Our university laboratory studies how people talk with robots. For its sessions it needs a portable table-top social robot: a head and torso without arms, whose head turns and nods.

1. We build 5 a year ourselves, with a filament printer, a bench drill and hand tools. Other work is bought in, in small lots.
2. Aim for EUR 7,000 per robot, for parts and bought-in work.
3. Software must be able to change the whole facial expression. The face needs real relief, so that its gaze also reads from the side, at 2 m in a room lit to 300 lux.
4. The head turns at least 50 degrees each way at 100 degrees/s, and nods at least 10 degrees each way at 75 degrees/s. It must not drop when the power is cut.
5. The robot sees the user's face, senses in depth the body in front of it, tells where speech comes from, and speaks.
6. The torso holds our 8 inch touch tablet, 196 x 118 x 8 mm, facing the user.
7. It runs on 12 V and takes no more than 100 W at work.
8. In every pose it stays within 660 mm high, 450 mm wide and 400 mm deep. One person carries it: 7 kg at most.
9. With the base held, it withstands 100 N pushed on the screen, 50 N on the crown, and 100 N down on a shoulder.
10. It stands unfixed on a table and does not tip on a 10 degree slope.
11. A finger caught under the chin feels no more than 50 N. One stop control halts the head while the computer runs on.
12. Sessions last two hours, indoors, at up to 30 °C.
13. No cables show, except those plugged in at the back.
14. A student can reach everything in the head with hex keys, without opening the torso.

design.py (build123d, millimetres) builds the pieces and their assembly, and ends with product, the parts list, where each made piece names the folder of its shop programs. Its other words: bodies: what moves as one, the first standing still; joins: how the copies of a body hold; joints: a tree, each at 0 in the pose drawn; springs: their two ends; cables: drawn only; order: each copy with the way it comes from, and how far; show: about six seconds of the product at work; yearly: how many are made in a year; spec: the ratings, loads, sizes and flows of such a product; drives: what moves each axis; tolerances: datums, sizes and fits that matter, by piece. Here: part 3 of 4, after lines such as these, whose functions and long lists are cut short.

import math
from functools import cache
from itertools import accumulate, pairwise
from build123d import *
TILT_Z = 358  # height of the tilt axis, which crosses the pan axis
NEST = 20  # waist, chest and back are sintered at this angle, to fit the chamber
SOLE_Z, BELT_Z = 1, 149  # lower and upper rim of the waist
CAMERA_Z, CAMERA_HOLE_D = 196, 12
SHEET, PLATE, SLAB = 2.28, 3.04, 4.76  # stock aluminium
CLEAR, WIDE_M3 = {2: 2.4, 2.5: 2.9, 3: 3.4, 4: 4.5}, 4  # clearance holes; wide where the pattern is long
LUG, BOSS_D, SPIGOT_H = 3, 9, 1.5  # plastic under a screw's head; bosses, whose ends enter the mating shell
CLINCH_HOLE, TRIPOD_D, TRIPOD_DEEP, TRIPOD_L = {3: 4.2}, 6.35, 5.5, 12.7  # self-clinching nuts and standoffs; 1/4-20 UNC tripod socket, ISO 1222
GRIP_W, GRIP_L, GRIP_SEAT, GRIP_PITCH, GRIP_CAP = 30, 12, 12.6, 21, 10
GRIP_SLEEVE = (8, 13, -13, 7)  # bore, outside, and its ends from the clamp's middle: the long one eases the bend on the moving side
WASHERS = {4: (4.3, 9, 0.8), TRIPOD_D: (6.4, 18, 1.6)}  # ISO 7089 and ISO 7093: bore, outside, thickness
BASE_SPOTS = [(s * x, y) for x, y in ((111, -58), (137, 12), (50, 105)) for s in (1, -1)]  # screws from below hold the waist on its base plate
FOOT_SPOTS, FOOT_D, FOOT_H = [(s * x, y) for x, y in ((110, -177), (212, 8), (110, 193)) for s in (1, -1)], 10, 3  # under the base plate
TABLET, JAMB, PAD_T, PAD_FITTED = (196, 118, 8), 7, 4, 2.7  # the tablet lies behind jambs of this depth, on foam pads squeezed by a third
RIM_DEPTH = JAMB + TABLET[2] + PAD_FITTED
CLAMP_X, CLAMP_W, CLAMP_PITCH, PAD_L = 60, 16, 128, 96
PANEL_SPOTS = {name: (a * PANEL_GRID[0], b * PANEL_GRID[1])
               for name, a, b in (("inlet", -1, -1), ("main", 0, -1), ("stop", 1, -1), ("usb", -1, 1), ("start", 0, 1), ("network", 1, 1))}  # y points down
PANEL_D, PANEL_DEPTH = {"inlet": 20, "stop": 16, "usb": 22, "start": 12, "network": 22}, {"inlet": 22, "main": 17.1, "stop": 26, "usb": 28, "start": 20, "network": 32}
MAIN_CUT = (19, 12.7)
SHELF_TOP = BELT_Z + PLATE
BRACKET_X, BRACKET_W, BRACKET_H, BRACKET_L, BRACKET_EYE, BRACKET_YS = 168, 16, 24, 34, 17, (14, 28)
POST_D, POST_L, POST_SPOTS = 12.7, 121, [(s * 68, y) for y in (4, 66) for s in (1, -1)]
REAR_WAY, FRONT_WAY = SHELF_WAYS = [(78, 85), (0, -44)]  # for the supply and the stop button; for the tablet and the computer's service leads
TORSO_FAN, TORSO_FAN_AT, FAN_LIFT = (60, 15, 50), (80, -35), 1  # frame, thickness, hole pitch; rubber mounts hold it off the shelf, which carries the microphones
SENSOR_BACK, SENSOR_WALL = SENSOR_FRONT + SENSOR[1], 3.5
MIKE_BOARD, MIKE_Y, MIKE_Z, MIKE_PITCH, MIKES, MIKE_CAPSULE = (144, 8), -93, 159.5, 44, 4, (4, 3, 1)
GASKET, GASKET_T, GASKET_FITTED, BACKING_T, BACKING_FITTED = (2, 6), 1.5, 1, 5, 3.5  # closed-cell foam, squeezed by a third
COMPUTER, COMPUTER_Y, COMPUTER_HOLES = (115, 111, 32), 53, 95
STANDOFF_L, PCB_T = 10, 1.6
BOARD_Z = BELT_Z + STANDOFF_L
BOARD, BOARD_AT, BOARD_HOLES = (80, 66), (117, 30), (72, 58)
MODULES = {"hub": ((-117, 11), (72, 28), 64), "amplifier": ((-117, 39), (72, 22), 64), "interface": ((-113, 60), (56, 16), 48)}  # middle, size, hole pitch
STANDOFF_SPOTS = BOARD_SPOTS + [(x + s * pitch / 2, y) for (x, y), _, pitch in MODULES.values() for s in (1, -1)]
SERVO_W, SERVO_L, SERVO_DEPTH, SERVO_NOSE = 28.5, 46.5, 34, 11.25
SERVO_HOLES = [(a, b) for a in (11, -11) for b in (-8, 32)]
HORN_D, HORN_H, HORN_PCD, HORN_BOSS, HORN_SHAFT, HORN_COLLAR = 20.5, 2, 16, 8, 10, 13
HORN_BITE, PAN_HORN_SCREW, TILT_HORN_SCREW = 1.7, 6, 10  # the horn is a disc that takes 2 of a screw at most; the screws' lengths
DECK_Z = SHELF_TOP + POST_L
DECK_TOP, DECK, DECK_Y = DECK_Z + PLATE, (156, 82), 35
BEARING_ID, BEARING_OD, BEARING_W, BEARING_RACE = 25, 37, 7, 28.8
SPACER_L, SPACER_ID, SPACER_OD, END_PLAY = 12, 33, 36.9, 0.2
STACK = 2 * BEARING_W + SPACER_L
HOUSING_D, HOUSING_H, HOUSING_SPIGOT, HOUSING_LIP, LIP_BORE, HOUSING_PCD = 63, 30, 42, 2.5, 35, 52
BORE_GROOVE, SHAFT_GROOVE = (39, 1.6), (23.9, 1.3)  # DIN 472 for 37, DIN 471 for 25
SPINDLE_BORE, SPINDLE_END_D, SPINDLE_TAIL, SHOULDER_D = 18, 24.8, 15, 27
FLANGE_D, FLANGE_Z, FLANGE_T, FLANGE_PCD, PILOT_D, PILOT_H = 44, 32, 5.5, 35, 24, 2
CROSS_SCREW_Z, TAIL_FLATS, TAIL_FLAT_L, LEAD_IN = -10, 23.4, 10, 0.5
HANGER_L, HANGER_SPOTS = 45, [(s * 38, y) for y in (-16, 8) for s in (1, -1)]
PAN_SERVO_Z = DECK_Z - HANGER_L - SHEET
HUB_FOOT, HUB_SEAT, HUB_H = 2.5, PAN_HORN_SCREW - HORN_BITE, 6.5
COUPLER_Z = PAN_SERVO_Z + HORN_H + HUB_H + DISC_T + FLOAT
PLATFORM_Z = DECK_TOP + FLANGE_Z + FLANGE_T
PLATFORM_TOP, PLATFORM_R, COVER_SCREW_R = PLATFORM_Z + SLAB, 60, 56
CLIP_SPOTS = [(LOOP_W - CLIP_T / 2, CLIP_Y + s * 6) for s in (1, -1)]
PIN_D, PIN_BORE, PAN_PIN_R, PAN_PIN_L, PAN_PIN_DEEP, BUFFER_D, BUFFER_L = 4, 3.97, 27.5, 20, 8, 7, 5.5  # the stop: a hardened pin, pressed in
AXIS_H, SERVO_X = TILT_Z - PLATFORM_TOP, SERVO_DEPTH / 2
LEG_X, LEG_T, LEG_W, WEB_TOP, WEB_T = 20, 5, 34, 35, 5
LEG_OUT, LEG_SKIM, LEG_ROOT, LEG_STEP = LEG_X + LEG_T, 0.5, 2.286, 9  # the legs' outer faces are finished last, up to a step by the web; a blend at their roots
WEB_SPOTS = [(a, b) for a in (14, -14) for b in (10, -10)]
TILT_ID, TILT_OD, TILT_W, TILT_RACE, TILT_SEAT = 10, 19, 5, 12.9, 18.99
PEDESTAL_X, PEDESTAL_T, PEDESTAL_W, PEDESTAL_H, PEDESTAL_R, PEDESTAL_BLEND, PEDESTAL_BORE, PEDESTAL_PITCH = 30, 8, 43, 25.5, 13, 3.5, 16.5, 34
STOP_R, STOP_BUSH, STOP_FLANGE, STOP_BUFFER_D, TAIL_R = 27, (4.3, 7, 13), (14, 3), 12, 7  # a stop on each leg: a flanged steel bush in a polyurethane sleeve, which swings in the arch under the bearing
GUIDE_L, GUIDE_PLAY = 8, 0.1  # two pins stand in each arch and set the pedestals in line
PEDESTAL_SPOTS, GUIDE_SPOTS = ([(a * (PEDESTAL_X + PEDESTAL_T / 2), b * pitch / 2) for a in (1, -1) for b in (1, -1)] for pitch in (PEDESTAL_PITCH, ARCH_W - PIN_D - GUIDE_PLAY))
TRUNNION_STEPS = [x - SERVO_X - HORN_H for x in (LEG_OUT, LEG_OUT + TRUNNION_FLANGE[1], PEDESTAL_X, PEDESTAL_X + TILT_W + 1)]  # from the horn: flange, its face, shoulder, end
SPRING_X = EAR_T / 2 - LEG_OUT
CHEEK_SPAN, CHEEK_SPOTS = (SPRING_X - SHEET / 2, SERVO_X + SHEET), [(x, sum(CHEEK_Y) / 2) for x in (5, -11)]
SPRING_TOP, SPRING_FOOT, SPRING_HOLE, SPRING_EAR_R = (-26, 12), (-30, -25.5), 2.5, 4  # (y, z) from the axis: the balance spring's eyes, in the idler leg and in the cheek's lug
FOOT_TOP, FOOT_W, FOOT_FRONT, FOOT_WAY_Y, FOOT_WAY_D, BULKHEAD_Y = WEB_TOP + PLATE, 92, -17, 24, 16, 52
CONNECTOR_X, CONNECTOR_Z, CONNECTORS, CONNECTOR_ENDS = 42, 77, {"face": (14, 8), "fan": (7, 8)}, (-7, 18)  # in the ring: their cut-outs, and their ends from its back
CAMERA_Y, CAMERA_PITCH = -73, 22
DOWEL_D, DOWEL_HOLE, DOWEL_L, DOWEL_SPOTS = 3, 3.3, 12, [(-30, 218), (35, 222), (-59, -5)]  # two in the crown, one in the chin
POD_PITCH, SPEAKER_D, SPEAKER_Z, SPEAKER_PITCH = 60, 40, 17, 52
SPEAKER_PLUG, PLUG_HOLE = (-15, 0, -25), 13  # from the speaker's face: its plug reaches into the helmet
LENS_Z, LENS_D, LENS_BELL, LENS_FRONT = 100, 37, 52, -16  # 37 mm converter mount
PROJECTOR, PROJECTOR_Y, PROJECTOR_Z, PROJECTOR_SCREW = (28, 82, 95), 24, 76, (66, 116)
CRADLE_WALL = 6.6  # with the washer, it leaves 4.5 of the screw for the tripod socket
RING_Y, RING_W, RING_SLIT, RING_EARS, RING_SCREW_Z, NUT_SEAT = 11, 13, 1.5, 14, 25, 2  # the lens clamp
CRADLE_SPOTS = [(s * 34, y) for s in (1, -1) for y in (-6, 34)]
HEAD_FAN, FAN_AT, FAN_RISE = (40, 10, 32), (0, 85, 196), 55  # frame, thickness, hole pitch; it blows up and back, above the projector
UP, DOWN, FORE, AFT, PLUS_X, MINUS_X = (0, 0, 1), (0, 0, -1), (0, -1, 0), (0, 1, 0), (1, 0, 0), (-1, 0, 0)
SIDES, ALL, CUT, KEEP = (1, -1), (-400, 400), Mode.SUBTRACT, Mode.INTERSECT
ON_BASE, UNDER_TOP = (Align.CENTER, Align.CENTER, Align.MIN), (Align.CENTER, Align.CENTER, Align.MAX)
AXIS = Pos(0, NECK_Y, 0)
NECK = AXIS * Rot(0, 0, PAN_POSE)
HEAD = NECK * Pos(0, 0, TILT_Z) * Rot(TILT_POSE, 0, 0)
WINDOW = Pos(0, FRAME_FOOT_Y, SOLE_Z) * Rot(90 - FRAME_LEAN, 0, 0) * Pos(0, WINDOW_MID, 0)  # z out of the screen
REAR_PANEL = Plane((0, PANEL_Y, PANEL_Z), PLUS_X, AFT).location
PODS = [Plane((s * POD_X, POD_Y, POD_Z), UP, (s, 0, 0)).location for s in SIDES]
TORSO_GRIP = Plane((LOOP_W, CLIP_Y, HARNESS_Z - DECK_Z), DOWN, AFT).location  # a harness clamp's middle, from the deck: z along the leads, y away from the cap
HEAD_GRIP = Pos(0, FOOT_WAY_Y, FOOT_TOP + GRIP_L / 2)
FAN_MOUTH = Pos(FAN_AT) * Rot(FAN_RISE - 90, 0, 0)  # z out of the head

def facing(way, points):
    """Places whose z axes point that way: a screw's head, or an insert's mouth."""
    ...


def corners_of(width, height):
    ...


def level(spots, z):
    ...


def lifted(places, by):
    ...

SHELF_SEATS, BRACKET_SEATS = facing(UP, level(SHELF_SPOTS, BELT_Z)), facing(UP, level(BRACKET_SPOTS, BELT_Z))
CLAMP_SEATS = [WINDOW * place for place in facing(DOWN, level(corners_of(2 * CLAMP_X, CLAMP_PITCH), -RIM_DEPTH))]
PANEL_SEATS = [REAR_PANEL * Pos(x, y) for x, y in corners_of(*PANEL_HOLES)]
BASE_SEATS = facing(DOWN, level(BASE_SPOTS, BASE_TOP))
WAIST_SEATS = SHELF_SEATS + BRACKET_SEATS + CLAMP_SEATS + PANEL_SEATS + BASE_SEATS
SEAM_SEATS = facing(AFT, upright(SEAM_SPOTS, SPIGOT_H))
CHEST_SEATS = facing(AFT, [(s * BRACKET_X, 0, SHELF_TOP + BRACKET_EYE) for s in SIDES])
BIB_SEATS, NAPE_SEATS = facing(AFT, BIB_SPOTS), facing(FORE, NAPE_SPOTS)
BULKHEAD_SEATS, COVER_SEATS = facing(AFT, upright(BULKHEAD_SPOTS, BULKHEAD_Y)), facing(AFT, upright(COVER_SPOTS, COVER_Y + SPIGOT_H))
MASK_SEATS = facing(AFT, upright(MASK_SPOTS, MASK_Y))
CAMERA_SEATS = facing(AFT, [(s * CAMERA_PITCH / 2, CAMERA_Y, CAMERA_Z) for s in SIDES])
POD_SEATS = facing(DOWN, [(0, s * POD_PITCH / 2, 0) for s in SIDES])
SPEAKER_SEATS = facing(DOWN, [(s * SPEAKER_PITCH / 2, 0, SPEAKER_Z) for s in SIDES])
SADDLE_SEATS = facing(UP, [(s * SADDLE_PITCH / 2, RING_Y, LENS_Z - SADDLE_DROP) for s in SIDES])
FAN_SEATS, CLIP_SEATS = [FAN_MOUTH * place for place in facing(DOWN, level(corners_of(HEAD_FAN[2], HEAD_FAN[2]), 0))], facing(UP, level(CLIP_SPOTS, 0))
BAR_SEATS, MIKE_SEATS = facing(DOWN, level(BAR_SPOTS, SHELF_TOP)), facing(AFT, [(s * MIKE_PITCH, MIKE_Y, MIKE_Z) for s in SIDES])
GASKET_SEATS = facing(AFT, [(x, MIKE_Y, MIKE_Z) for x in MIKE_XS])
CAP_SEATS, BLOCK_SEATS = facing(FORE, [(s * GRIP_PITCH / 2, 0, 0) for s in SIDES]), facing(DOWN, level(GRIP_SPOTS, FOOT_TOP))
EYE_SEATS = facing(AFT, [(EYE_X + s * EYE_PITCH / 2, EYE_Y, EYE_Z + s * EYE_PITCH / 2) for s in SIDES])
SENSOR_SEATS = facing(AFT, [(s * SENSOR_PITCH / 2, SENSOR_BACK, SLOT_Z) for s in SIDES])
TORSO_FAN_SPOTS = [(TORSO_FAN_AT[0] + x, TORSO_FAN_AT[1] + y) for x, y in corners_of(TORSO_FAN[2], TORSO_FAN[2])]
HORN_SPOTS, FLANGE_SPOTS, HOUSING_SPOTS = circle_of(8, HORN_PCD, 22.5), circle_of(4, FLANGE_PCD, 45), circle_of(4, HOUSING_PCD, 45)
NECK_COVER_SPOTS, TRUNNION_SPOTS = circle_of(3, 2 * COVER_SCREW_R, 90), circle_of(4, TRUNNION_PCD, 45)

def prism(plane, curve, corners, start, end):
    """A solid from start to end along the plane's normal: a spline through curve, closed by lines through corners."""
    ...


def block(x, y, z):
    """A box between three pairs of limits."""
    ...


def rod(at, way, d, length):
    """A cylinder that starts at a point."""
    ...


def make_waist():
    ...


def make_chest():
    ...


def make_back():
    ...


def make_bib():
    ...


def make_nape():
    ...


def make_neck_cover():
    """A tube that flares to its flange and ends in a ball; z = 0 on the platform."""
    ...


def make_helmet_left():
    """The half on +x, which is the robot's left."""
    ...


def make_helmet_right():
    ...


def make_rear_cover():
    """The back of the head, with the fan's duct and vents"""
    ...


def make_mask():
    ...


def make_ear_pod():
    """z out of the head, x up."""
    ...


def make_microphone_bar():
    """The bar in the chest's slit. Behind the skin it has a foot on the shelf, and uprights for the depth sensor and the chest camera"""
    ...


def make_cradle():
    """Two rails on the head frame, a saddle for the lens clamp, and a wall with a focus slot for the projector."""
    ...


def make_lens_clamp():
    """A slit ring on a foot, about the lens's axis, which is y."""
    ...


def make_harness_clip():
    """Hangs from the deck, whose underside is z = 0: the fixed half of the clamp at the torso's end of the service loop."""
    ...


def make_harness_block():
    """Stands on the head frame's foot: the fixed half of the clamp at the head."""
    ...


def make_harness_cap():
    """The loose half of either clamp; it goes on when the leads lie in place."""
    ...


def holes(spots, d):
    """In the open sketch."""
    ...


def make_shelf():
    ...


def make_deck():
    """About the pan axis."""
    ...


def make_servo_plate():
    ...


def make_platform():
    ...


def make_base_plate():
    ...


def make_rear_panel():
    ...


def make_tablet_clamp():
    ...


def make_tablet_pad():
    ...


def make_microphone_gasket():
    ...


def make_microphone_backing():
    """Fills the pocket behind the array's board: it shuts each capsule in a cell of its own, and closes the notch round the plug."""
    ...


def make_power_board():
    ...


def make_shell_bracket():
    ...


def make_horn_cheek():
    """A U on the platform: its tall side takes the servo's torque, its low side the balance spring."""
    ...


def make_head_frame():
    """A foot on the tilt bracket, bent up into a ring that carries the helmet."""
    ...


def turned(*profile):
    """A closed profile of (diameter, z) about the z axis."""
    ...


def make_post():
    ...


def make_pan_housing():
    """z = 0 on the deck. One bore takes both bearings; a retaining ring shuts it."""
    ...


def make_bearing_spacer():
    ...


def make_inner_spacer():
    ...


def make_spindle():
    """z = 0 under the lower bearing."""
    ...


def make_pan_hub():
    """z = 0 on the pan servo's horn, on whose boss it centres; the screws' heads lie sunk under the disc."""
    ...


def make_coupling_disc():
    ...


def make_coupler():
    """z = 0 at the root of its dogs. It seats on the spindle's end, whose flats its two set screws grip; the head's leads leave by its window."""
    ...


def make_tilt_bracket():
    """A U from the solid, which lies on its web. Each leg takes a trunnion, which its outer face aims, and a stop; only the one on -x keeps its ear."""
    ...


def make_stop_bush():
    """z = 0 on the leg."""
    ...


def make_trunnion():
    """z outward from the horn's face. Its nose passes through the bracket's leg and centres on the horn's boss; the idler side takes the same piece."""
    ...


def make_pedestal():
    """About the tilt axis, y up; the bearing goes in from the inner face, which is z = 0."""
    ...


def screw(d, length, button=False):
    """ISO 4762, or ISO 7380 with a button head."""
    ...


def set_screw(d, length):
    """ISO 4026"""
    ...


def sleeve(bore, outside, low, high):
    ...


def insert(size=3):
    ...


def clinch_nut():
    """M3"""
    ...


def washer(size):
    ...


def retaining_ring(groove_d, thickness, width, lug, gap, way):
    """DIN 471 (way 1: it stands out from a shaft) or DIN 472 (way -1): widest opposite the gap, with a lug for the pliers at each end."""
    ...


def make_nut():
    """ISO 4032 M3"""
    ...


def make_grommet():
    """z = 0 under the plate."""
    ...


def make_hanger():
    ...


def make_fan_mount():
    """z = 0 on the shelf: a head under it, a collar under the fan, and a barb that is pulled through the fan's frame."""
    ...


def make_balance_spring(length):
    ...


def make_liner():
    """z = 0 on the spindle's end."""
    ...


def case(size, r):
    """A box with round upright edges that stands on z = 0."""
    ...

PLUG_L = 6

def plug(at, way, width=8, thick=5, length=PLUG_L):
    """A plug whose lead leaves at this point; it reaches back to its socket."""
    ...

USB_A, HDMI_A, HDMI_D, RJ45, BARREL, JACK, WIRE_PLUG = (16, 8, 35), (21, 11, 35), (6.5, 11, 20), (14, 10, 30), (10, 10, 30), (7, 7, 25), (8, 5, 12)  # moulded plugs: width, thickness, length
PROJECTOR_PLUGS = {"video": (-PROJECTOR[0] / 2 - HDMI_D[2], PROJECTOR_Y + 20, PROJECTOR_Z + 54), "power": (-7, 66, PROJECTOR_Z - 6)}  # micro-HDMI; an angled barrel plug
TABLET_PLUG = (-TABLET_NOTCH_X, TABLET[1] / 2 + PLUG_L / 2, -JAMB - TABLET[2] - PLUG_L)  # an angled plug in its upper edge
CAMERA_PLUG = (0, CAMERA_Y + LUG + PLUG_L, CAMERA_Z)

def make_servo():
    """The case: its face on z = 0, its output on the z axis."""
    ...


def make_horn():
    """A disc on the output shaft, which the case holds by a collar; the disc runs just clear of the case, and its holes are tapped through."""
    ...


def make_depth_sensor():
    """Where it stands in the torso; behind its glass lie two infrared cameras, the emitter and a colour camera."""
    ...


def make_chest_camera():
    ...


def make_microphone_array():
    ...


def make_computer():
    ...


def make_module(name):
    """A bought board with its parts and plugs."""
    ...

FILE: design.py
def make_tablet():
    """z = 0 on the window frame's face"""
    with BuildPart() as tablet:
        with Locations((0, 0, -JAMB - TABLET[2])):
            add(case(TABLET, 6))
        chamfer(tablet.edges().group_by(Axis.Z)[0], 1)
        add(plug(TABLET_PLUG, DOWN, 11, PLUG_L + 0.2, 12))
    return tablet.part


def make_projector():
    width, depth, height = PROJECTOR
    with BuildPart() as projector:
        add(block((-width / 2, width / 2), (PROJECTOR_Y, PROJECTOR_Y + depth), (PROJECTOR_Z, PROJECTOR_Z + height)))
        fillet(projector.edges().filter_by(Axis.X), 4)
        with Locations((-width / 2, PROJECTOR_Y + depth / 2, PROJECTOR_Z + 66)), GridLocations(0, 6, 1, 9):
            Box(2, 3, 30, mode=CUT)
        add([rod((0, PROJECTOR_Y, LENS_Z), AFT, 16, 3), rod((width / 2, *PROJECTOR_SCREW), MINUS_X, TRIPOD_D, TRIPOD_DEEP)], mode=CUT)
        add([plug(PROJECTOR_PLUGS["video"], MINUS_X, *HDMI_D), plug(PROJECTOR_PLUGS["power"], FORE, 10, 12.2, 20)])
    return projector.part


def make_lens():
    """z toward the mask, from the projector's face."""
    front = PROJECTOR_Y - LENS_FRONT
    with BuildPart() as lens:
        with BuildSketch(Plane.XZ):
            with BuildLine():
                Polyline((0, front), (0, 1), (LENS_D / 2, 1), (LENS_D / 2, 20), (LENS_BELL / 2, 26), (LENS_BELL / 2, front - 5), (LENS_BELL / 2 - 3, front - 5))
                TangentArc((0, front), (LENS_BELL / 2 - 3, front - 5), tangent=(1, 0))
            make_face()
        revolve(axis=Axis.Z)
    return lens.part


def make_camera():
    with BuildPart() as camera:
        with BuildSketch(Plane.XZ.offset(-CAMERA_Y)):
            with Locations((0, CAMERA_Z)):
                RectangleRounded(CAMERA_PITCH + 7, 11, 3)
            holes([(s * CAMERA_PITCH / 2, CAMERA_Z) for s in SIDES], CLEAR[2])
        extrude(amount=-LUG)
        add([rod((0, CAMERA_Y, CAMERA_Z), FORE, CAMERA_HOLE_D - 1, 11), plug(CAMERA_PLUG, AFT, 7, 4)])
        add(rod((0, CAMERA_Y - 10, CAMERA_Z), FORE, 6, 1), mode=CUT)
    return camera.part


def make_speaker():
    """z = 0 on its front face."""
    with BuildPart() as speaker:
        with BuildSketch():
            Circle(SPEAKER_D / 2)
            SlotCenterToCenter(SPEAKER_PITCH, 8)
            holes([(s * SPEAKER_PITCH / 2, 0) for s in SIDES], CLEAR[3])
        extrude(amount=-LUG)
        add(turned((0, -14), (22, -14), (22, -8), (SPEAKER_D - 4, -LUG), (0, -LUG)))
        add(plug(SPEAKER_PLUG, DOWN, 5, 8, -SPEAKER_PLUG[2] - LUG))
        add(turned((0, 0), (SPEAKER_D - 6, 0), (12, -4), (0, -2)), mode=CUT)
    return speaker.part


def fan_plug(size, thickness, pitch):
    return size / 2 + PLUG_L, -8, thickness / 2


def make_fan(size, thickness, pitch):
    hub = size / 4 - 1
    with BuildPart() as fan:
        with BuildSketch():
            RectangleRounded(size, size, 4)
            holes(corners_of(pitch, pitch), CLEAR[3])
            Circle(size / 2 - 1.5, mode=CUT)
            Circle(hub)
            with PolarLocations((hub + size / 2 - 2) / 2, 7):
                Rectangle(size / 2 - hub + 1, 3, rotation=20)
        extrude(amount=thickness)
        add(plug(fan_plug(size, thickness, pitch), PLUS_X, 7, 5))
    return fan.part


def panel_body(name, *face):
    """A round unit for the rear panel: terminals, threaded neck, collar, and the given face."""
    d, depth = PANEL_D[name], PANEL_DEPTH[name]
    return turned((0, -depth), (d - 4, -depth), (d - 4, 8 - depth), (d, 8 - depth), (d, 0), (d + 2, 0), (d + 2, 2), *face)

def make_inlet():
    with BuildPart() as inlet:
        add(panel_body("inlet", (10.2, 2), (10.2, -8), (8.6, -8), (8.6, 1), (0, 1)))
        add([rod((x, y, 1), DOWN, 1.5, 8) for x, y in corners_of(4, 3)], mode=CUT)
    return inlet.part


def make_panel_socket(name, mouth):
    with BuildPart() as jack:
        add(panel_body(name, (0, 2)))
        with Locations((0, 0, 2)):
            Box(*mouth, 12, align=UNDER_TOP, mode=CUT)
    return jack.part


def make_stop_switch():
    return panel_body("stop", (12, 2), (12, 5), (20, 5), (20, 8), (15, 10), (0, 10.5))


def make_start_button():
    return panel_body("start", (9, 2), (9, 3), (0, 3))


def panel_nut(name):
    with BuildPart() as nut:
        with BuildSketch():
            RegularPolygon((PANEL_D[name] + 3) / 2, 6, major_radius=False, rotation=30)
            Circle(PANEL_D[name] / 2, mode=CUT)
        extrude(amount=-2.5)
    return nut.part


def make_connector(name):
    """A latching pair, mated; z = 0 on the back of the head frame's ring."""
    (width, height), (front, rear) = CONNECTORS[name], CONNECTOR_ENDS
    with BuildPart() as connector:
        add([block((-width / 2, width / 2), (-height / 2, height / 2), CONNECTOR_ENDS), block((-width / 2 - 2, width / 2 + 2), (-height / 2, height / 2), (0, 1.5)),
             block((-2, 2), (-height / 2 - 2.5, 0), (rear - 12, rear))])
        add([prism(Plane.XZ, [], [(s * width / 2, -PLATE), (s * (width / 2 + 0.6), -PLATE), (s * width / 2, front)], -2, 2) for s in SIDES])  # snap wings
    return connector.part


def make_main_switch():
    with BuildPart() as switch:
        Box(*MAIN_CUT, 11, align=UNDER_TOP)
        Box(7.8, 4.8, PANEL_DEPTH["main"], align=UNDER_TOP)
        Box(21, 15, 2, align=ON_BASE)
        add(prism(Plane.XZ, [], [(-8.3, 2), (8.3, 2), (8.3, 5), (-8.3, 3)], -5, 5))
        end = MAIN_CUT[0] / 2
        add([prism(Plane.XZ, [], [(s * end, -SHEET), (s * (end + 0.6), -SHEET), (s * end, -8)], -3, 3) for s in SIDES])  # snap wings
    return switch.part


# ---------------------------------------------------------------- Places
UNDER_DECK, ON_DECK = AXIS * Pos(0, 0, DECK_Z), AXIS * Pos(0, 0, DECK_TOP)
UNNEST = Rot(0, 0, -NEST)
SPINDLE = NECK * Pos(0, 0, DECK_TOP)
PAN_SERVO, PAN_HORN = AXIS * Pos(0, 0, PAN_SERVO_Z), NECK * Pos(0, 0, PAN_SERVO_Z)
YOKE, TILT_AXIS = NECK * Pos(0, 0, PLATFORM_TOP), NECK * Pos(0, 0, TILT_Z)
ON_TILT_AXIS = Plane((SERVO_X, 0, 0), UP, PLUS_X).location
TILT_SERVO, TILT_HORN = TILT_AXIS * ON_TILT_AXIS, HEAD * ON_TILT_AXIS
TRUNNIONS = [HEAD * Plane((s * (SERVO_X + HORN_H), 0, 0), UP, (s, 0, 0)).location for s in SIDES]
PEDESTALS = [TILT_AXIS * Plane((s * PEDESTAL_X, 0, 0), (0, -s, 0), (-s, 0, 0)).location for s in SIDES]
TILT_STOPS = [HEAD * Plane((s * LEG_OUT, 0, -STOP_R), UP, (s, 0, 0)).location for s in SIDES]
SPRING_EYES = [(frame * Pos(SPRING_X, *eye)).position for frame, eye in ((TILT_AXIS, SPRING_FOOT), (HEAD, SPRING_TOP))]
SPRING_PLACE = Plane(SPRING_EYES[0], Plane(NECK).x_dir, SPRING_EYES[1] - SPRING_EYES[0]).location
PAN_PIN = ON_DECK * Pos(0, PAN_PIN_R, HOUSING_H - PAN_PIN_DEEP)
LINERS = [SPINDLE * Pos(0, 0, -SPINDLE_TAIL) * Rot(180, 0, 0), NECK * Pos(0, 0, PLATFORM_Z + PILOT_H)]
GRIPS = [UNDER_DECK * TORSO_GRIP, HEAD * HEAD_GRIP]
CONNECTOR_PLACES = {name: Plane((side * CONNECTOR_X, BULKHEAD_Y + PLATE, CONNECTOR_Z), PLUS_X, AFT).location for side, name in zip((-1, 1), CONNECTORS)}
CLAMPS = [WINDOW * Pos(s * CLAMP_X, 0, -RIM_DEPTH) for s in SIDES]
ON_PANEL = {name: REAR_PANEL * Pos(*spot, SHEET) for name, spot in PANEL_SPOTS.items()}
MODULE_PLACES = {name: Pos(*at, BOARD_Z) for name, (at, _, _) in MODULES.items()}
LENS_CLAMP = HEAD * Pos(0, RING_Y, LENS_Z)
HEAD_FAN_PLACE, TORSO_FAN_PLACE = FAN_MOUTH * Pos(0, 0, -HEAD_FAN[1]), Pos(*TORSO_FAN_AT, SHELF_TOP + FAN_LIFT)


def in_pods(seats):
    return [HEAD * pod * seat for pod in PODS for seat in seats]


def mirrored_pairs(seats):
    """Those on +x first."""
    return seats[::2] + seats[1::2]


if __name__ == "__main__":
    m2x6, m2x8, m3x6, m3x8, m3x10, m3x8_button, m4x10, servo_screw = screw(2, 6), screw(2, 8), screw(3, 6), screw(3, 8), screw(3, 10), screw(3, 8, True), screw(4, 10), screw(2.5, 6, True)
    servo, horn, post, hanger, pod, speaker, trunnion, pedestal = make_servo(), make_horn(), make_post(), make_hanger(), make_ear_pod(), make_speaker(), make_trunnion(), make_pedestal()
    clamp, pad, bracket, foot, m3_clinch = make_tablet_clamp(), make_tablet_pad(), make_shell_bracket(), turned((0, 0), (FOOT_D, 0), (8.4, -FOOT_H), (0, -FOOT_H)), clinch_nut()
    grommet, liner, m4x6_set, bearing_heights = make_grommet(), make_liner(), set_screw(4, 6), (0, STACK - BEARING_W)
    gasket, fan_mount, cap, stop_bush = make_microphone_gasket(), make_fan_mount(), make_harness_cap(), make_stop_bush()
    projector_seat = HEAD * Plane((PROJECTOR[0] / 2 + CRADLE_WALL, *PROJECTOR_SCREW), z_dir=PLUS_X).location
    assembly = Compound(children=[
        UNNEST * make_waist(),  # Waist-1
        *[place * insert() for place in WAIST_SEATS],  # Waist insert
        Pos(0, 0, FOOT_H) * make_base_plate(),  # Base plate-1
        *[Pos(x, y, FOOT_H) * foot for x, y in FOOT_SPOTS],  # Foot
        *[place * m3x8_button for place in lifted(BASE_SEATS, SHEET)],  # Base screw
        WINDOW * make_tablet(),  # Tablet-1
        *[place * Pos(0, 0, -PLATE) * clamp for place in CLAMPS],  # Tablet clamp
        *[place * pad for place in CLAMPS],  # Tablet pad
        *[place * m3x8 for place in lifted(CLAMP_SEATS, PLATE)],  # Tablet screw
        REAR_PANEL * make_rear_panel(),  # Rear panel-1
        ON_PANEL["inlet"] * make_inlet(),  # Inlet-1
        ON_PANEL["inlet"] * Pos(0, 0, -SHEET) * panel_nut("inlet"),  # Inlet nut-1
        ON_PANEL["main"] * make_main_switch(),  # Main switch-1
        ON_PANEL["stop"] * make_stop_switch(),  # Stop button-1
        ON_PANEL["stop"] * Pos(0, 0, -SHEET) * panel_nut("stop"),  # Stop button nut-1
        ON_PANEL["start"] * make_start_button(),  # Start button-1
        ON_PANEL["start"] * Pos(0, 0, -SHEET) * panel_nut("start"),  # Start button nut-1
        ON_PANEL["usb"] * make_panel_socket("usb", (12.5, 5.1)),  # USB socket-1
        ON_PANEL["network"] * make_panel_socket("network", (11.9, 8.3)),  # Network socket-1
        *[ON_PANEL[name] * Pos(0, 0, -SHEET) * panel_nut(name) for name in ("usb", "network")],  # Socket nut
        *[place * m3x8_button for place in lifted(PANEL_SEATS, SHEET)],  # Panel screw
        Pos(0, 0, BELT_Z) * make_shelf(),  # Shelf-1
        *[Pos(x, y, BELT_Z) * sleeve(3, CLINCH_HOLE[3], 0, STANDOFF_L) for x, y in STANDOFF_SPOTS],  # Standoff
        *[Pos(x, y, BELT_Z) * grommet for x, y in SHELF_WAYS],  # Shelf grommet
        Pos(*BOARD_AT, BOARD_Z) * make_power_board(),  # Power board-1
        MODULE_PLACES["hub"] * make_module("hub"),  # USB hub-1
        MODULE_PLACES["amplifier"] * make_module("amplifier"),  # Amplifier-1
        MODULE_PLACES["interface"] * make_module("interface"),  # Servo interface-1
        *[Pos(x, y, BOARD_Z + PCB_T) * m3x8 for x, y in STANDOFF_SPOTS],  # Board screw
        Pos(0, COMPUTER_Y, SHELF_TOP) * make_computer(),  # Computer-1
        *[place * m3x8 for place in facing(DOWN, [(s * COMPUTER_HOLES / 2, COMPUTER_Y, BELT_Z) for s in SIDES])],  # Computer screw
        TORSO_FAN_PLACE * make_fan(*TORSO_FAN),  # Torso fan-1
        *[Pos(x, y, SHELF_TOP) * fan_mount for x, y in TORSO_FAN_SPOTS],  # Torso fan mount
        Pos() * make_microphone_bar(),  # Microphone bar-1
        *[place * insert() for place in BAR_SEATS],  # Bar insert
        *[place * m3x8 for place in lifted(BAR_SEATS, PLATE)],  # Bar screw
        *[place * insert(2) for place in MIKE_SEATS + EYE_SEATS],  # Module insert
        *[place * m2x6 for place in lifted(MIKE_SEATS + EYE_SEATS, PCB_T)],  # Module screw
        Pos() * make_microphone_array(),  # Microphone array-1
        *[place * gasket for place in lifted(GASKET_SEATS, -GASKET_FITTED)],  # Microphone gasket
        Plane((0, MIKE_Y + PCB_T, MIKE_Z), PLUS_X, AFT).location * make_microphone_backing(),  # Microphone backing-1
        Pos() * make_chest_camera(),  # Chest camera-1
        Pos() * make_depth_sensor(),  # Depth sensor-1
        *[place * m3x6 for place in lifted(SENSOR_SEATS, SENSOR_WALL)],  # Sensor screw
        *[Pos(x, y, SHELF_TOP) * post for x, y in POST_SPOTS],  # Post
        *[place * m4x10 for place in facing(DOWN, level(POST_SPOTS, BELT_Z))],  # Post screw
        *[place * m3x8 for place in lifted(SHELF_SEATS, PLATE)],  # Shelf screw
        *[Pos(s * BRACKET_X, 0, SHELF_TOP) * bracket for s in SIDES],  # Shell bracket
        *[place * m3x10 for place in lifted(BRACKET_SEATS, PLATE + SHEET)],  # Bracket screw
        UNDER_DECK * make_deck(),  # Neck deck-1
        *[Pos(x, y, DECK_TOP) * m4x10 for x, y in POST_SPOTS],  # Deck screw
        UNDER_DECK * make_harness_clip(),  # Harness clip-1
        *[UNDER_DECK * place * insert() for place in CLIP_SEATS],  # Clip insert
        *[ON_DECK * Pos(x, y) * m3x8 for x, y in CLIP_SPOTS],  # Clip screw
        *[grip * place * insert() for grip in GRIPS for place in CAP_SEATS],  # Cap insert
        *[grip * sleeve(*GRIP_SLEEVE) for grip in GRIPS],  # Harness sleeve
        *[grip * cap for grip in GRIPS],  # Harness cap
        *[grip * place * screw(3, 16) for grip in GRIPS for place in lifted(CAP_SEATS, GRIP_CAP)],  # Cap screw
        ON_DECK * make_pan_housing(),  # Pan housing-1
        *[AXIS * place * m4x10 for place in facing(DOWN, level(HOUSING_SPOTS, DECK_Z))],  # Housing screw
        *[ON_DECK * Pos(0, 0, z) * sleeve(BEARING_RACE + 0.1, BEARING_OD, 0, BEARING_W) for z in bearing_heights],  # Pan bearing outer
        *[ON_DECK * Pos(0, 0, z) * sleeve(BEARING_ID, BEARING_RACE, 0, BEARING_W) for z in bearing_heights],  # Pan bearing inner
        ON_DECK * Pos(0, 0, BEARING_W) * make_bearing_spacer(),  # Bearing spacer-1
        SPINDLE * Pos(0, 0, BEARING_W) * make_inner_spacer(),  # Inner spacer-1
        ON_DECK * Pos(0, 0, STACK + END_PLAY) * retaining_ring(BORE_GROOVE[0], 1.5, 3.6, 5.4, 24, -1),  # Housing retaining ring-1
        SPINDLE * make_spindle(),  # Pan spindle-1
        SPINDLE * Pos(0, 0, -END_PLAY - 1.2) * retaining_ring(SHAFT_GROOVE[0], 1.2, 3, 4.4, 13, 1),  # Spindle retaining ring-1
        *[place * liner for place in LINERS],  # Spindle liner
        PAN_PIN * sleeve(0, PIN_D, 0, PAN_PIN_L),  # Pan stop pin-1
        PAN_PIN * sleeve(PIN_D + 0.05, BUFFER_D, PAN_PIN_L - BUFFER_L, PAN_PIN_L),  # Pan stop buffer-1
        *[AXIS * Pos(x, y, DECK_Z - HANGER_L) * hanger for x, y in HANGER_SPOTS],  # Servo spacer
        *[ON_DECK * Pos(x, y) * m3x8 for x, y in HANGER_SPOTS],  # Spacer screw
        PAN_SERVO * make_servo_plate(),  # Servo plate-1
        *[PAN_SERVO * place * m3x8 for place in facing(DOWN, level(HANGER_SPOTS, 0))],  # Servo plate screw
        PAN_SERVO * servo,  # Pan servo-1
        PAN_HORN * horn,  # Pan servo horn-1
        *[PAN_SERVO * Pos(a, b, SHEET) * servo_screw for a, b in SERVO_HOLES],  # Pan servo screw
        PAN_HORN * Pos(0, 0, HORN_H) * Rot(0, 0, 90) * make_pan_hub(),  # Pan hub-1
        *[PAN_HORN * Pos(x, y, HORN_H + HUB_SEAT) * screw(2, PAN_HORN_SCREW) for x, y in HORN_SPOTS],  # Pan horn screw
        PAN_HORN * Pos(0, 0, HORN_H + HUB_H) * make_coupling_disc(),  # Coupling disc-1
        NECK * Pos(0, 0, COUPLER_Z) * make_coupler(),  # Pan coupler-1
        *[SPINDLE * Plane((0, s * (TAIL_FLATS / 2 + 6), CROSS_SCREW_Z), z_dir=(0, s, 0)).location * m4x6_set for s in SIDES],  # Coupler screw
        NECK * Pos(0, 0, PLATFORM_Z) * make_platform(),  # Pan platform-1
        *[NECK * Pos(x, y, PLATFORM_Z) * sleeve(0, PIN_D, 0, GUIDE_L) for x, y in GUIDE_SPOTS],  # Guide pin
        *[YOKE * Pos(x, y) * m3x10 for x, y in FLANGE_SPOTS],  # Platform screw
        YOKE * make_horn_cheek(),  # Yoke horn cheek-1
        *[YOKE * Pos(x, y, SHEET) * m3x6 for x, y in CHEEK_SPOTS],  # Yoke screw
        TILT_SERVO * servo,  # Tilt servo-1
        TILT_HORN * horn,  # Tilt servo horn-1
        *[TILT_SERVO * Pos(a, b, SHEET) * servo_screw for a, b in SERVO_HOLES[1::2]],  # Tilt servo screw
        HEAD * Pos(0, 0, WEB_TOP) * Rot(180, 0, 0) * make_tilt_bracket(),  # Tilt bracket-1
        *[place * stop_bush for place in TILT_STOPS],  # Tilt stop bush
        *[place * sleeve(STOP_BUSH[1], STOP_BUFFER_D, STOP_FLANGE[1], STOP_BUSH[2]) for place in TILT_STOPS],  # Tilt stop buffer
        *[place * washer(4) for place in lifted(TILT_STOPS, STOP_BUSH[2])],  # Tilt stop washer
        *[place * screw(4, 20) for place in lifted(TILT_STOPS, STOP_BUSH[2] + WASHERS[4][2])],  # Tilt stop screw
        *[place * trunnion for place in TRUNNIONS],  # Trunnion
        *[place * Pos(x, y, TRUNNION_STEPS[1]) * m3x8_button for place in TRUNNIONS for x, y in TRUNNION_SPOTS],  # Trunnion screw
        *[TRUNNIONS[0] * Pos(x, y, TRUNNION_STEPS[1]) * screw(2, TILT_HORN_SCREW) for x, y in HORN_SPOTS],  # Tilt horn screw
        *[place * pedestal for place in PEDESTALS],  # Pedestal
        *[place * sleeve(TILT_RACE + 0.1, TILT_OD, 0, TILT_W) for place in lifted(PEDESTALS, -TILT_W)],  # Tilt bearing outer
        *[place * sleeve(TILT_ID, TILT_RACE, 0, TILT_W) for place in lifted(PEDESTALS, -TILT_W)],  # Tilt bearing inner
        *[YOKE * Pos(x, y, PEDESTAL_H) * screw(4, 30) for x, y in PEDESTAL_SPOTS],  # Pedestal screw
        SPRING_PLACE * make_balance_spring((SPRING_EYES[1] - SPRING_EYES[0]).length),  # Balance spring-1
        YOKE * make_neck_cover(),  # Neck cover-1
        *[YOKE * Pos(x, y, LUG) * m3x8_button for x, y in NECK_COVER_SPOTS],  # Neck cover screw
        UNNEST * make_chest(),  # Chest-1
        *[place * insert() for place in SEAM_SEATS + CHEST_SEATS],  # Chest insert
        *[place * m3x8 for place in lifted(CHEST_SEATS, SHEET)],  # Chest screw
        Pos() * make_bib(),  # Bib collar-1
        *[place * insert() for place in BIB_SEATS + NAPE_SEATS],  # Collar insert
        *[place * m3x8 for place in lifted(BIB_SEATS + NAPE_SEATS, LUG)],  # Collar screw
        UNNEST * make_back(),  # Back-1
        Pos() * make_nape(),  # Nape collar-1
        *[place * m3x8 for place in lifted(SEAM_SEATS, LUG)],  # Back screw
        HEAD * Pos(0, 0, WEB_TOP) * make_head_frame(),  # Head frame-1
        *[HEAD * place * m3_clinch for place in facing(DOWN, level(CRADLE_SPOTS, WEB_TOP))],  # Frame nut
        HEAD * make_harness_block(),  # Harness block-1
        *[HEAD * place * insert() for place in BLOCK_SEATS],  # Block insert
        *[HEAD * place * m3x8_button for place in lifted(BLOCK_SEATS, PLATE)],  # Block screw
        HEAD * CONNECTOR_PLACES["face"] * make_connector("face"),  # Face connector-1
        HEAD * CONNECTOR_PLACES["fan"] * make_connector("fan"),  # Fan connector-1
        *[HEAD * Pos(x, y, FOOT_TOP) * m3x8 for x, y in WEB_SPOTS],  # Frame screw
        HEAD * make_cradle(),  # Projector cradle-1
        *[HEAD * place * insert() for place in SADDLE_SEATS],  # Cradle insert
        *[HEAD * Pos(x, y, FOOT_TOP + LUG) * m3x8 for x, y in CRADLE_SPOTS],  # Cradle screw
        HEAD * make_projector(),  # Projector-1
        projector_seat * washer(TRIPOD_D),  # Projector washer-1
        projector_seat * Pos(0, 0, WASHERS[TRIPOD_D][2]) * screw(TRIPOD_D, TRIPOD_L),  # Projector screw-1
        HEAD * Pos(0, PROJECTOR_Y, LENS_Z) * Rot(90, 0, 0) * make_lens(),  # Fisheye lens-1
        LENS_CLAMP * make_lens_clamp(),  # Lens clamp-1
        *[HEAD * place * m3x8 for place in lifted(SADDLE_SEATS, LUG)],  # Saddle screw
        LENS_CLAMP * Plane((NUT_SEAT - RING_EARS / 2, 0, RING_SCREW_Z), AFT, MINUS_X).location * make_nut(),  # Lens clamp nut-1
        LENS_CLAMP * Pos(RING_EARS / 2, 0, RING_SCREW_Z) * Rot(0, 90, 0) * screw(3, 16),  # Lens clamp screw-1
        HEAD * make_helmet_left(),  # Helmet left-1
        HEAD * make_helmet_right(),  # Helmet right-1
        *[HEAD * place * insert() for place in mirrored_pairs(BULKHEAD_SEATS + COVER_SEATS)],  # Helmet insert
        *[HEAD * Pos(-DOWEL_L / 2, y, z) * Rot(0, 90, 0) * sleeve(0, DOWEL_D, 0, DOWEL_L) for y, z in DOWEL_SPOTS],  # Helmet dowel
        *[HEAD * place * m3x8 for place in lifted(BULKHEAD_SEATS, PLATE)],  # Helmet screw
        HEAD * make_mask(),  # Mask-1
        *[HEAD * place * insert(2) for place in MASK_SEATS],  # Mask insert
        *[HEAD * place * m2x8 for place in lifted(mirrored_pairs(MASK_SEATS), LUG)],  # Mask screw
        HEAD * make_camera(),  # Forehead camera-1
        *[HEAD * place * insert(2) for place in CAMERA_SEATS],  # Camera insert
        *[HEAD * place * m2x8 for place in lifted(CAMERA_SEATS, LUG)],  # Camera screw
        *[HEAD * place * pod for place in PODS],  # Ear pod
        *[place * insert() for place in in_pods(POD_SEATS + SPEAKER_SEATS)],  # Pod insert
        *[place * m3x8 for place in in_pods(lifted(POD_SEATS, LUG))],  # Pod screw
        *[place * speaker for place in in_pods([Pos(0, 0, SPEAKER_Z)])],  # Speaker
        *[place * m3x8 for place in in_pods(lifted(SPEAKER_SEATS, LUG))],  # Speaker screw
        HEAD * make_rear_cover(),  # Rear head cover-1
        *[HEAD * place * insert() for place in FAN_SEATS],  # Fan insert
        HEAD * HEAD_FAN_PLACE * make_fan(*HEAD_FAN),  # Head fan-1
        *[HEAD * place * screw(3, 16) for place in lifted(FAN_SEATS, HEAD_FAN[1])],  # Fan screw
        *[HEAD * place * m3x8 for place in lifted(COVER_SEATS, LUG)],  # Rear cover screw
    ])


# ---------------------------------------------------------------- The product
def each(name, last, first=1):
    return [f"{name}-{k}" for k in range(first, last + 1)]


def point(frame, at):
    return [round(v, 3) for v in (frame * Pos(*at)).position]


def direction(frame, way):
    return [round(v, 6) for v in (frame * Pos(*way)).position - frame.position]


def put(copies, way=UP, travel=30, frame=Pos()):
    return {"put": [copies] if isinstance(copies, str) else copies, "from": direction(frame, way), "travel": travel}


def group(name, first, *steps):
    return {"group": name, "steps": [{"put": [first] if isinstance(first, str) else first}, *steps]}


def made(folder, material, finish, **more):
    return {"folder": folder, "material": material, "finish": finish, **more}


def unit(name, finish, grams, threads=(), **more):
    return {"bought": name, "finish": finish, "grams": grams, **({"threads": list(threads)} if threads else {}), **more}


def thread(d, pitch, start, end, male=False):
    return {"male": male, "d": d, "pitch": pitch, "from": list(start), "to": list(end)}


def standard(size, *names):
    return {name: {"bought": size} for name in names}


def on_panel(name, what, finish, grams):
    return unit(what, finish, grams, [thread(PANEL_D[name], 1, (0, 0, 0), (0, 0, 8 - PANEL_DEPTH[name]), True)])


def nut_for(name, grams):
    return unit(f"panel nut M{PANEL_D[name]} x 1", "nickel", grams, [thread(PANEL_D[name], 1, (0, 0, 0), (0, 0, -2.5))])


WHITE, DARK, LINING, BLACK = "#e6e2d8 paint", "#36353a paint", "#141414 paint", "#1d1d20 plastic"
BENDABLE, MACHINED, TURNING_STEEL, ACETAL = "aluminium 5052-H32", "aluminium 6061-T6", "free-cutting steel 11SMnPb30", "acetal (POM)"
SERVO = "Dynamixel XM430-W350 bus servo actuator, 12 V 2.3 A, 4.1 N m stall, 353:1 spur gearbox, 12-bit absolute encoder"
SERVO_THREADS = [thread(2.5, 0.45, (a, b, z), (a, b, z + deep)) for a, b in SERVO_HOLES for z, deep in ((0, -5), (-SERVO_DEPTH, 5))]
HORN_THREADS = [thread(2, 0.4, (x, y, HORN_H), (x, y, 0.1)) for x, y in HORN_SPOTS]

# The projector stands on its side: its beam spans 14 degrees each way across the face, which the converter opens to 72; the mask needs 70
PIECES = {
    "Waist": made("waist", "PA12", WHITE), "Chest": made("chest", "PA12", WHITE), "Back": made("back", "PA12", WHITE),
    "Bib collar": made("bib", "PA12", DARK), "Nape collar": made("nape", "PA12", DARK), "Neck cover": made("neck_cover", "PA12", WHITE),
    "Helmet left": made("helmet_left", "PA12", WHITE, inside=LINING), "Helmet right": made("helmet_right", "PA12", WHITE, inside=LINING),
    "Rear head cover": made("rear_cover", "PA12", WHITE, inside=LINING),
    "Mask": made("mask", "PETG", "#dcdcdf plastic", inside="#d4d4d6 paint"), "Ear pod": made("ear_pod", "PA12", DARK), "Microphone bar": made("microphone_bar", "PA12", DARK),
    "Projector cradle": made("cradle", "PETG", BLACK), "Lens clamp": made("lens_clamp", "PETG", BLACK), "Harness clip": made("harness_clip", "PETG", BLACK),
    "Harness block": made("harness_block", "PETG", BLACK), "Harness cap": made("harness_cap", "PETG", BLACK),
    "Microphone gasket": made("microphone_gasket", "foam", "black foam"), "Microphone backing": made("microphone_backing", "foam", "black foam"),
    "Base plate": made("base_plate", BENDABLE, DARK),
    "Shelf": made("shelf", BENDABLE, "aluminium"), "Neck deck": made("deck", BENDABLE, "aluminium"), "Servo plate": made("servo_plate", BENDABLE, "aluminium"),
    "Pan platform": made("platform", MACHINED, "aluminium"), "Rear panel": made("rear_panel", BENDABLE, "aluminium"),
    "Tablet clamp": made("tablet_clamp", BENDABLE, "aluminium"), "Tablet pad": made("tablet_pad", "foam", "black foam"),
    "Shell bracket": made("shell_bracket", BENDABLE, "aluminium"), "Yoke horn cheek": made("horn_cheek", BENDABLE, "aluminium"),
    "Tilt bracket": made("tilt_bracket", MACHINED, "aluminium"), "Head frame": made("head_frame", BENDABLE, "aluminium"),
    "Post": made("post", MACHINED, "aluminium"), "Pan housing": made("pan_housing", MACHINED, "aluminium"), "Bearing spacer": made("bearing_spacer", MACHINED, "aluminium"),
    "Inner spacer": made("inner_spacer", MACHINED, "aluminium"), "Pan spindle": made("spindle", MACHINED, "aluminium"), "Pan coupler": made("coupler", MACHINED, "aluminium"),
    "Pan hub": made("pan_hub", MACHINED, "aluminium"), "Coupling disc": made("coupling_disc", ACETAL, BLACK),
    "Trunnion": made("trunnion", MACHINED, "aluminium"), "Pedestal": made("pedestal", MACHINED, "aluminium"), "Tilt stop bush": made("stop_bush", TURNING_STEEL, "zinc steel"),
    "Power board": made("power_board", "FR4", "green"),
    "Pan servo": unit(SERVO, BLACK, 77, SERVO_THREADS), "Pan servo horn": unit(SERVO, "aluminium", 5, HORN_THREADS),

    "Tilt servo": unit(SERVO, BLACK, 77, SERVO_THREADS), "Tilt servo horn": unit(SERVO, "aluminium", 5, HORN_THREADS),
    "Depth sensor": unit("RealSense D435 depth sensor, 87 x 58 degrees, USB 3, 5 V 0.7 A", BLACK, 72,
                         [thread(3, 0.5, seat.position, seat.position - Vector(0, 3, 0)) for seat in SENSOR_SEATS]),
    "Chest camera": unit("USB board camera 32 x 32, 1080p, 5 V 1 W", BLACK, 20), "Microphone array": unit("linear four-microphone USB array board with bottom-port MEMS capsules, 5 V 0.2 A", "#1f5a3a plastic", 8),
    "Computer": unit("mini PC, x86 with USB 3, HDMI, Ethernet, Wi-Fi, line output and remote power button, 12 V 35 W, with its own fan", "#4a4c50 plastic", 450,
                     [thread(3, 0.5, (s * COMPUTER_HOLES / 2, 0, 0), (s * COMPUTER_HOLES / 2, 0, 7)) for s in SIDES]),
    "Tablet": unit("8 inch touch tablet, USB 5 V 1 A, set to start and shut down with its supply", "#353235 plastic", 310),
    "USB hub": unit("powered four-port USB hub module, 5 V", "#1f5a3a plastic", 25), "Amplifier": unit("stereo amplifier module with line input, 12 V, 2 x 3 W", "#1f3f7a plastic", 18),
    "Servo interface": unit("USB to TTL servo bus interface module, 5 V", "#1f5a3a plastic", 9),
    "Projector": unit("pocket LED projector, 100 lm, 16:9, throw ratio 1.1 with no offset, micro-HDMI, 12 V 18 W, with its own fan", BLACK, 210,
                      [thread(TRIPOD_D, 1.27, (PROJECTOR[0] / 2, *PROJECTOR_SCREW), (PROJECTOR[0] / 2 - TRIPOD_DEEP, *PROJECTOR_SCREW))]),
    "Fisheye lens": unit("fisheye converter lens 0.2x, 37 mm mount", "black anodised aluminium", 110),
    "Forehead camera": unit("USB camera module, 1080p, 5 V 1 W", "#3a3026 plastic", 8),
    "Speaker": unit("loudspeaker 40 mm, 4 ohm 3 W", BLACK, 28), "Head fan": unit("fan 40 x 40 x 10, 12 V 1 W", BLACK, 14), "Torso fan": unit("fan 60 x 60 x 15, 12 V 1.5 W, 8 l/s", BLACK, 35),
    "Inlet": on_panel("inlet", "panel power DIN socket, four pins of 7.5 A, two to a pole, 12 V 15 A", "nickel", 15), "Inlet nut": nut_for("inlet", 3),
    "Main switch": unit("snap-in rocker switch for a 19.2 x 12.9 opening, 12 V 16 A", BLACK, 4),
    "Stop button": on_panel("stop", "latching mushroom stop button 16 mm, normally closed, 12 V 5 A", "#c0281e plastic", 14), "Stop button nut": nut_for("stop", 2.4),
    "Start button": on_panel("start", "momentary push button 12 mm, 12 V 1 A", "nickel", 6), "Start button nut": nut_for("start", 1.7),
    "USB socket": on_panel("usb", "panel USB A socket 22 mm with its lead", BLACK, 14), "Network socket": on_panel("network", "panel RJ45 socket 22 mm with its lead", BLACK, 16), "Socket nut": nut_for("usb", 3.4),
    "Face connector": unit("latching panel connector pair, 3 mm pitch, 8 ways", BLACK, 5), "Fan connector": unit("latching panel connector pair, 3 mm pitch, 2 ways", BLACK, 2),
    "Housing retaining ring": unit("retaining ring DIN 472 37 x 1.5", "blackened steel", 4, material="spring steel", flexible=True),
    "Spindle retaining ring": unit("retaining ring DIN 471 25 x 1.2", "blackened steel", 2, material="spring steel", flexible=True),
    "Balance spring": unit("extension spring with hooks, wire 1, outside 7.5, free length 28.5, 1.95 N/mm", "zinc steel", 3, material="spring steel", flexible=True),
    "Servo spacer": unit("hexagon spacer M3 x 45, female both ends", "brass", 9, [thread(3, 0.5, (0, 0, 0), (0, 0, 10)), thread(3, 0.5, (0, 0, HANGER_L), (0, 0, HANGER_L - 10))], material="brass"),
    "Pan stop pin": unit("hardened dowel pin ISO 8734 4 m6 x 20", "steel", 2, material="steel"),
    "Pan stop buffer": unit("rubber buffer sleeve 4 x 7 x 5.5", "black rubber", 0.2, material="rubber NBR"),
    "Tilt stop buffer": unit("polyurethane buffer sleeve 7 x 12 x 10, 90 Shore A", "black rubber", 0.9, material="TPU"),
    "Shelf grommet": unit("oblong rubber grommet for a 34 x 20 opening in 3 mm plate", "black rubber", 1, material="rubber NBR", flexible=True),
    "Harness sleeve": unit("slit rubber cable sleeve 8 x 13 x 20, 50 Shore A", "black rubber", 2, material="rubber EPDM"),
    "Torso fan mount": unit("pull-through silicone fan mount for a 4.5 mm hole", "black rubber", 0.4, material="silicone"),
    "Spindle liner": unit("flanged nylon cable bush 15 x 18 x 8", "white plastic", 1, material="PA6"),
    "Projector screw": unit("socket cap screw 1/4-20 UNC x 1/2", "blackened steel", 6, [thread(TRIPOD_D, 1.27, (0, 0, 0), (0, 0, -TRIPOD_L), True)]),
    "Projector washer": unit("large washer ISO 7093 6.4 x 18 x 1.6", "zinc steel", 3, material="steel"),
    **standard("BEARING 6805", "Pan bearing outer", "Pan bearing inner"), **standard("BEARING 6800", "Tilt bearing outer", "Tilt bearing inner"),
    **standard("FOOT 10x3", "Foot"), **standard("STANDOFF M3x10", "Standoff"), **standard("ISO2338 3x12", "Helmet dowel"), **standard("ISO2338 4x8", "Guide pin"),
    **standard("ISO7089 M4", "Tilt stop washer"), **standard("CLINCH M3", "Frame nut"),
    **standard("INSERT M3x5", "Waist insert", "Chest insert", "Collar insert", "Cradle insert", "Helmet insert", "Pod insert", "Fan insert", "Clip insert", "Bar insert", "Cap insert", "Block insert"),
    **standard("INSERT M2x4", "Mask insert", "Camera insert", "Module insert"),
    **standard("ISO4762 M2x6", "Module screw", "Pan horn screw"), **standard("ISO4762 M2x8", "Mask screw", "Camera screw"), **standard("ISO4762 M2x10", "Tilt horn screw"),
    **standard("ISO4762 M3x6", "Yoke screw", "Sensor screw"),
    **standard("ISO4762 M3x8", "Tablet screw", "Board screw", "Computer screw", "Bar screw", "Shelf screw", "Spacer screw", "Servo plate screw", "Chest screw", "Collar screw",
               "Clip screw", "Back screw", "Frame screw", "Cradle screw", "Saddle screw", "Helmet screw", "Pod screw", "Speaker screw", "Rear cover screw"),
    **standard("ISO4762 M3x10", "Bracket screw", "Platform screw"), **standard("ISO4762 M3x16", "Fan screw", "Lens clamp screw", "Cap screw"),
    **standard("ISO4032 M3", "Lens clamp nut"), **standard("ISO4762 M4x10", "Post screw", "Deck screw", "Housing screw"), **standard("ISO4762 M4x30", "Pedestal screw"),
    **standard("ISO4026 M4x6", "Coupler screw"), **standard("ISO7380 M2.5x6", "Pan servo screw", "Tilt servo screw"),
    **standard("ISO7380 M3x8", "Base screw", "Panel screw", "Neck cover screw", "Trunnion screw", "Block screw"), **standard("ISO4762 M4x20", "Tilt stop screw"),
}

STOP_PARTS = [[f"Tilt stop {part}-{k}" for part in ("bush", "buffer", "washer", "screw")] for k in (1, 2)]
NECK_BODY = ["Pan spindle-1", *each("Pan bearing inner", 2), "Inner spacer-1", "Spindle retaining ring-1", *each("Spindle liner", 2), "Pan servo horn-1", "Pan hub-1", "Coupling disc-1", "Pan coupler-1", *each("Pan horn screw", 8),
             *each("Coupler screw", 2), "Pan platform-1", *each("Guide pin", 4), *each("Platform screw", 4), "Yoke horn cheek-1", *each("Yoke screw", 2), "Tilt servo-1", *each("Tilt servo screw", 2),
             *each("Pedestal", 2), *each("Tilt bearing outer", 2), *each("Pedestal screw", 4), "Balance spring-1", "Neck cover-1", *each("Neck cover screw", 3)]
HEAD_BODY = ["Tilt bracket-1", "Tilt servo horn-1", *each("Trunnion", 2), *each("Trunnion screw", 8), *each("Tilt horn screw", 8), *each("Tilt bearing inner", 2),
             *STOP_PARTS[0], *STOP_PARTS[1], "Head frame-1", *each("Frame nut", 4), "Face connector-1", "Fan connector-1",
             "Harness block-1", *each("Block insert", 2), *each("Block screw", 2), *each("Cap insert", 4, 3), "Harness sleeve-2", "Harness cap-2", *each("Cap screw", 4, 3),
             *each("Frame screw", 4), "Projector cradle-1", *each("Cradle insert", 2), *each("Cradle screw", 4), "Projector-1", "Projector washer-1", "Projector screw-1", "Fisheye lens-1", "Lens clamp-1",
             *each("Saddle screw", 2), "Lens clamp nut-1", "Lens clamp screw-1", "Helmet left-1", "Helmet right-1", *each("Helmet insert", 8), *each("Helmet dowel", 3), *each("Helmet screw", 4), "Mask-1", *each("Mask insert", 4),
             *each("Mask screw", 4), "Forehead camera-1", *each("Camera insert", 2), *each("Camera screw", 2), *each("Ear pod", 2), *each("Pod insert", 8), *each("Pod screw", 4),
             *each("Speaker", 2), *each("Speaker screw", 4), "Rear head cover-1", *each("Fan insert", 4), "Head fan-1", *each("Fan screw", 4), *each("Rear cover screw", 4)]

PRESSED = {
    "Waist-1": each("Waist insert", 22), "Shelf-1": each("Standoff", 10), "Microphone bar-1": each("Bar insert", 2) + each("Module insert", 4),
    "Chest-1": each("Chest insert", 6), "Bib collar-1": each("Collar insert", 4), "Nape collar-1": each("Collar insert", 6, 5),
    "Pan housing-1": [*each("Pan bearing outer", 2), "Pan stop pin-1"], "Pan spindle-1": each("Pan bearing inner", 2) + each("Spindle liner", 2), "Pan platform-1": each("Guide pin", 4),
    **{f"Pedestal-{k}": [f"Tilt bearing outer-{k}"] for k in (1, 2)}, **{f"Trunnion-{k}": [f"Tilt bearing inner-{k}"] for k in (1, 2)},
    "Head frame-1": each("Frame nut", 4), "Projector cradle-1": each("Cradle insert", 2), "Mask-1": each("Mask insert", 4), "Rear head cover-1": each("Fan insert", 4),
    "Helmet left-1": [*each("Helmet insert", 4), "Camera insert-1"], "Helmet right-1": [*each("Helmet insert", 8, 5), "Camera insert-2"],
    "Ear pod-1": each("Pod insert", 4), "Ear pod-2": each("Pod insert", 8, 5), "Harness clip-1": each("Clip insert", 2) + each("Cap insert", 2),
    "Harness block-1": each("Block insert", 2) + each("Cap insert", 4, 3),
}
JOINS = [[copy, host, "press"] for host, copies in PRESSED.items() for copy in copies] + [
    *[[copy, "Base plate-1", "glue"] for copy in each("Foot", len(FOOT_SPOTS))], *[[f"Tablet pad-{k}", f"Tablet clamp-{k}", "glue"] for k in (1, 2)],
    ["Main switch-1", "Rear panel-1", "snap"], *[[copy, "Shelf-1", "snap"] for copy in each("Shelf grommet", 2)],
    *[[copy, host, "snap"] for copy in each("Torso fan mount", 4) for host in ("Shelf-1", "Torso fan-1")],
    *[[copy, "Head frame-1", "snap"] for copy in ("Face connector-1", "Fan connector-1")], *[[f"Harness sleeve-{k}", f"Harness cap-{k}", "clamp"] for k in (1, 2)],
    *[[copy, "Microphone array-1", "glue"] for copy in (*each("Microphone gasket", MIKES), "Microphone backing-1")],
    ["Housing retaining ring-1", "Pan housing-1", "snap"], ["Spindle retaining ring-1", "Pan spindle-1", "snap"],  # sprung in with pliers
    *[[copy, "Helmet left-1", "glue"] for copy in each("Helmet dowel", 3)], ["Pan stop buffer-1", "Pan stop pin-1", "glue"], ["Lens clamp-1", "Fisheye lens-1", "clamp"],
    ["Coupling disc-1", "Pan hub-1", "rests"],  # between its dogs, and captive under the coupler
]


def helmet_half(name, k, side):
    """An ear pod with its speaker, and the helmet half that takes it; k counts the halves from 1."""
    inward, outward = (-side, 0, 0), (side, 0, 0)
    return [group(f"ear {k}", f"Ear pod-{k}", put(each("Pod insert", 4 * k, 4 * k - 3), inward, 30, HEAD), put(f"Speaker-{k}", inward, 30, HEAD), put(each("Speaker screw", 2 * k, 2 * k - 1), inward, 30, HEAD)),
            group(f"half {k}", name, put([*each("Helmet insert", 4 * k, 4 * k - 3), f"Camera insert-{k}"], AFT, 20, HEAD), put(f"@ear {k}", outward, 30, HEAD), put(each("Pod screw", 2 * k, 2 * k - 1), inward, 20, HEAD))]


# Leads go in with their units. The head's are fed up the spindle before the tilt axis goes on, the micro-HDMI plug first, the others with bare crimps.
# That plug passes the liners (15) and the head frame's open way (16); only then is each slit sleeve opened round the leads, and its cap screwed down.
# Face and rear cover bring their own short leads, which plug into the head frame's connectors from behind.
# The spindle is pressed in against a sleeve under the lower inner ring, so that the inner spacer takes the force past the balls.
# From the deck upward, screws that clamp metal to metal, and those of the coupler, are set with thread-locker
ORDER = [
    {"put": ["Waist-1"]},
    put(each("Waist insert", 8)), put(each("Waist insert", 12, 9), DOWN, 15, WINDOW), put(each("Waist insert", 16, 13), AFT), put(each("Waist insert", 22, 17), DOWN, 15),
    {"put": ["Tablet-1"], "path": [direction(WINDOW, (0, 0, -60)), [0, 0, -150]]},
    *[step for k in (1, 2) for step in (group(f"clamp {k}", f"Tablet clamp-{k}", put(f"Tablet pad-{k}", UP, 10, WINDOW)), {"put": [f"@clamp {k}"], "path": [direction(WINDOW, (0, 0, -60)), [0, 0, -150]]})],
    put(each("Tablet screw", 4), DOWN, 15, WINDOW),
    group("panel", "Rear panel-1", put(["Inlet-1", "Main switch-1", "Stop button-1", "Start button-1", "USB socket-1", "Network socket-1"], AFT, 40),
          put(["Inlet nut-1", "Stop button nut-1", "Start button nut-1", *each("Socket nut", 2)], FORE, 40)),
    put("@panel", AFT, 50), put(each("Panel screw", 4), AFT),
    group("base", "Base plate-1", put(each("Foot", len(FOOT_SPOTS)), DOWN, 10)), put("@base", DOWN), put(each("Base screw", len(BASE_SPOTS)), DOWN),
    group("array", "Microphone array-1", put(each("Microphone gasket", MIKES), FORE, 10), put("Microphone backing-1", AFT, 20)),
    group("sensors", "Microphone bar-1", put(each("Bar insert", 2), DOWN, 15), put(each("Module insert", 4), AFT, 35),
          {"put": ["@array"], "path": [[0, GASKET_FITTED, 0], [0, 0, -15]]}, put("Chest camera-1", AFT, 40), put(each("Module screw", 4), AFT, 35),
          put("Depth sensor-1", FORE, 40), put(each("Sensor screw", 2), AFT, 20)),
    group("shelf", "Shelf-1", put(each("Standoff", 10), DOWN), put(each("Shelf grommet", 2), UP, 10), put(["Power board-1", "USB hub-1", "Amplifier-1", "Servo interface-1"]),
          put(each("Board screw", 10)), put(each("Torso fan mount", 4), UP, 10), put("Torso fan-1"), put("Computer-1", UP, 50), put("@sensors", UP, 70), put(each("Post", 4), UP, 60),
          put([*each("Computer screw", 2), *each("Bar screw", 2), *each("Post screw", 4)], DOWN)),
    put("@shelf"), put(each("Shelf screw", 4)), put(each("Shell bracket", 2)), put(each("Bracket screw", 4)),
    group("pan drive", ["Pan servo-1", "Pan servo horn-1"], put("Servo plate-1"), put(each("Pan servo screw", 4)), put("Pan hub-1"), put(each("Pan horn screw", 8)), put("Coupling disc-1")),
    group("clip", "Harness clip-1", put(each("Clip insert", 2)), put(each("Cap insert", 2), PLUS_X, 15)),
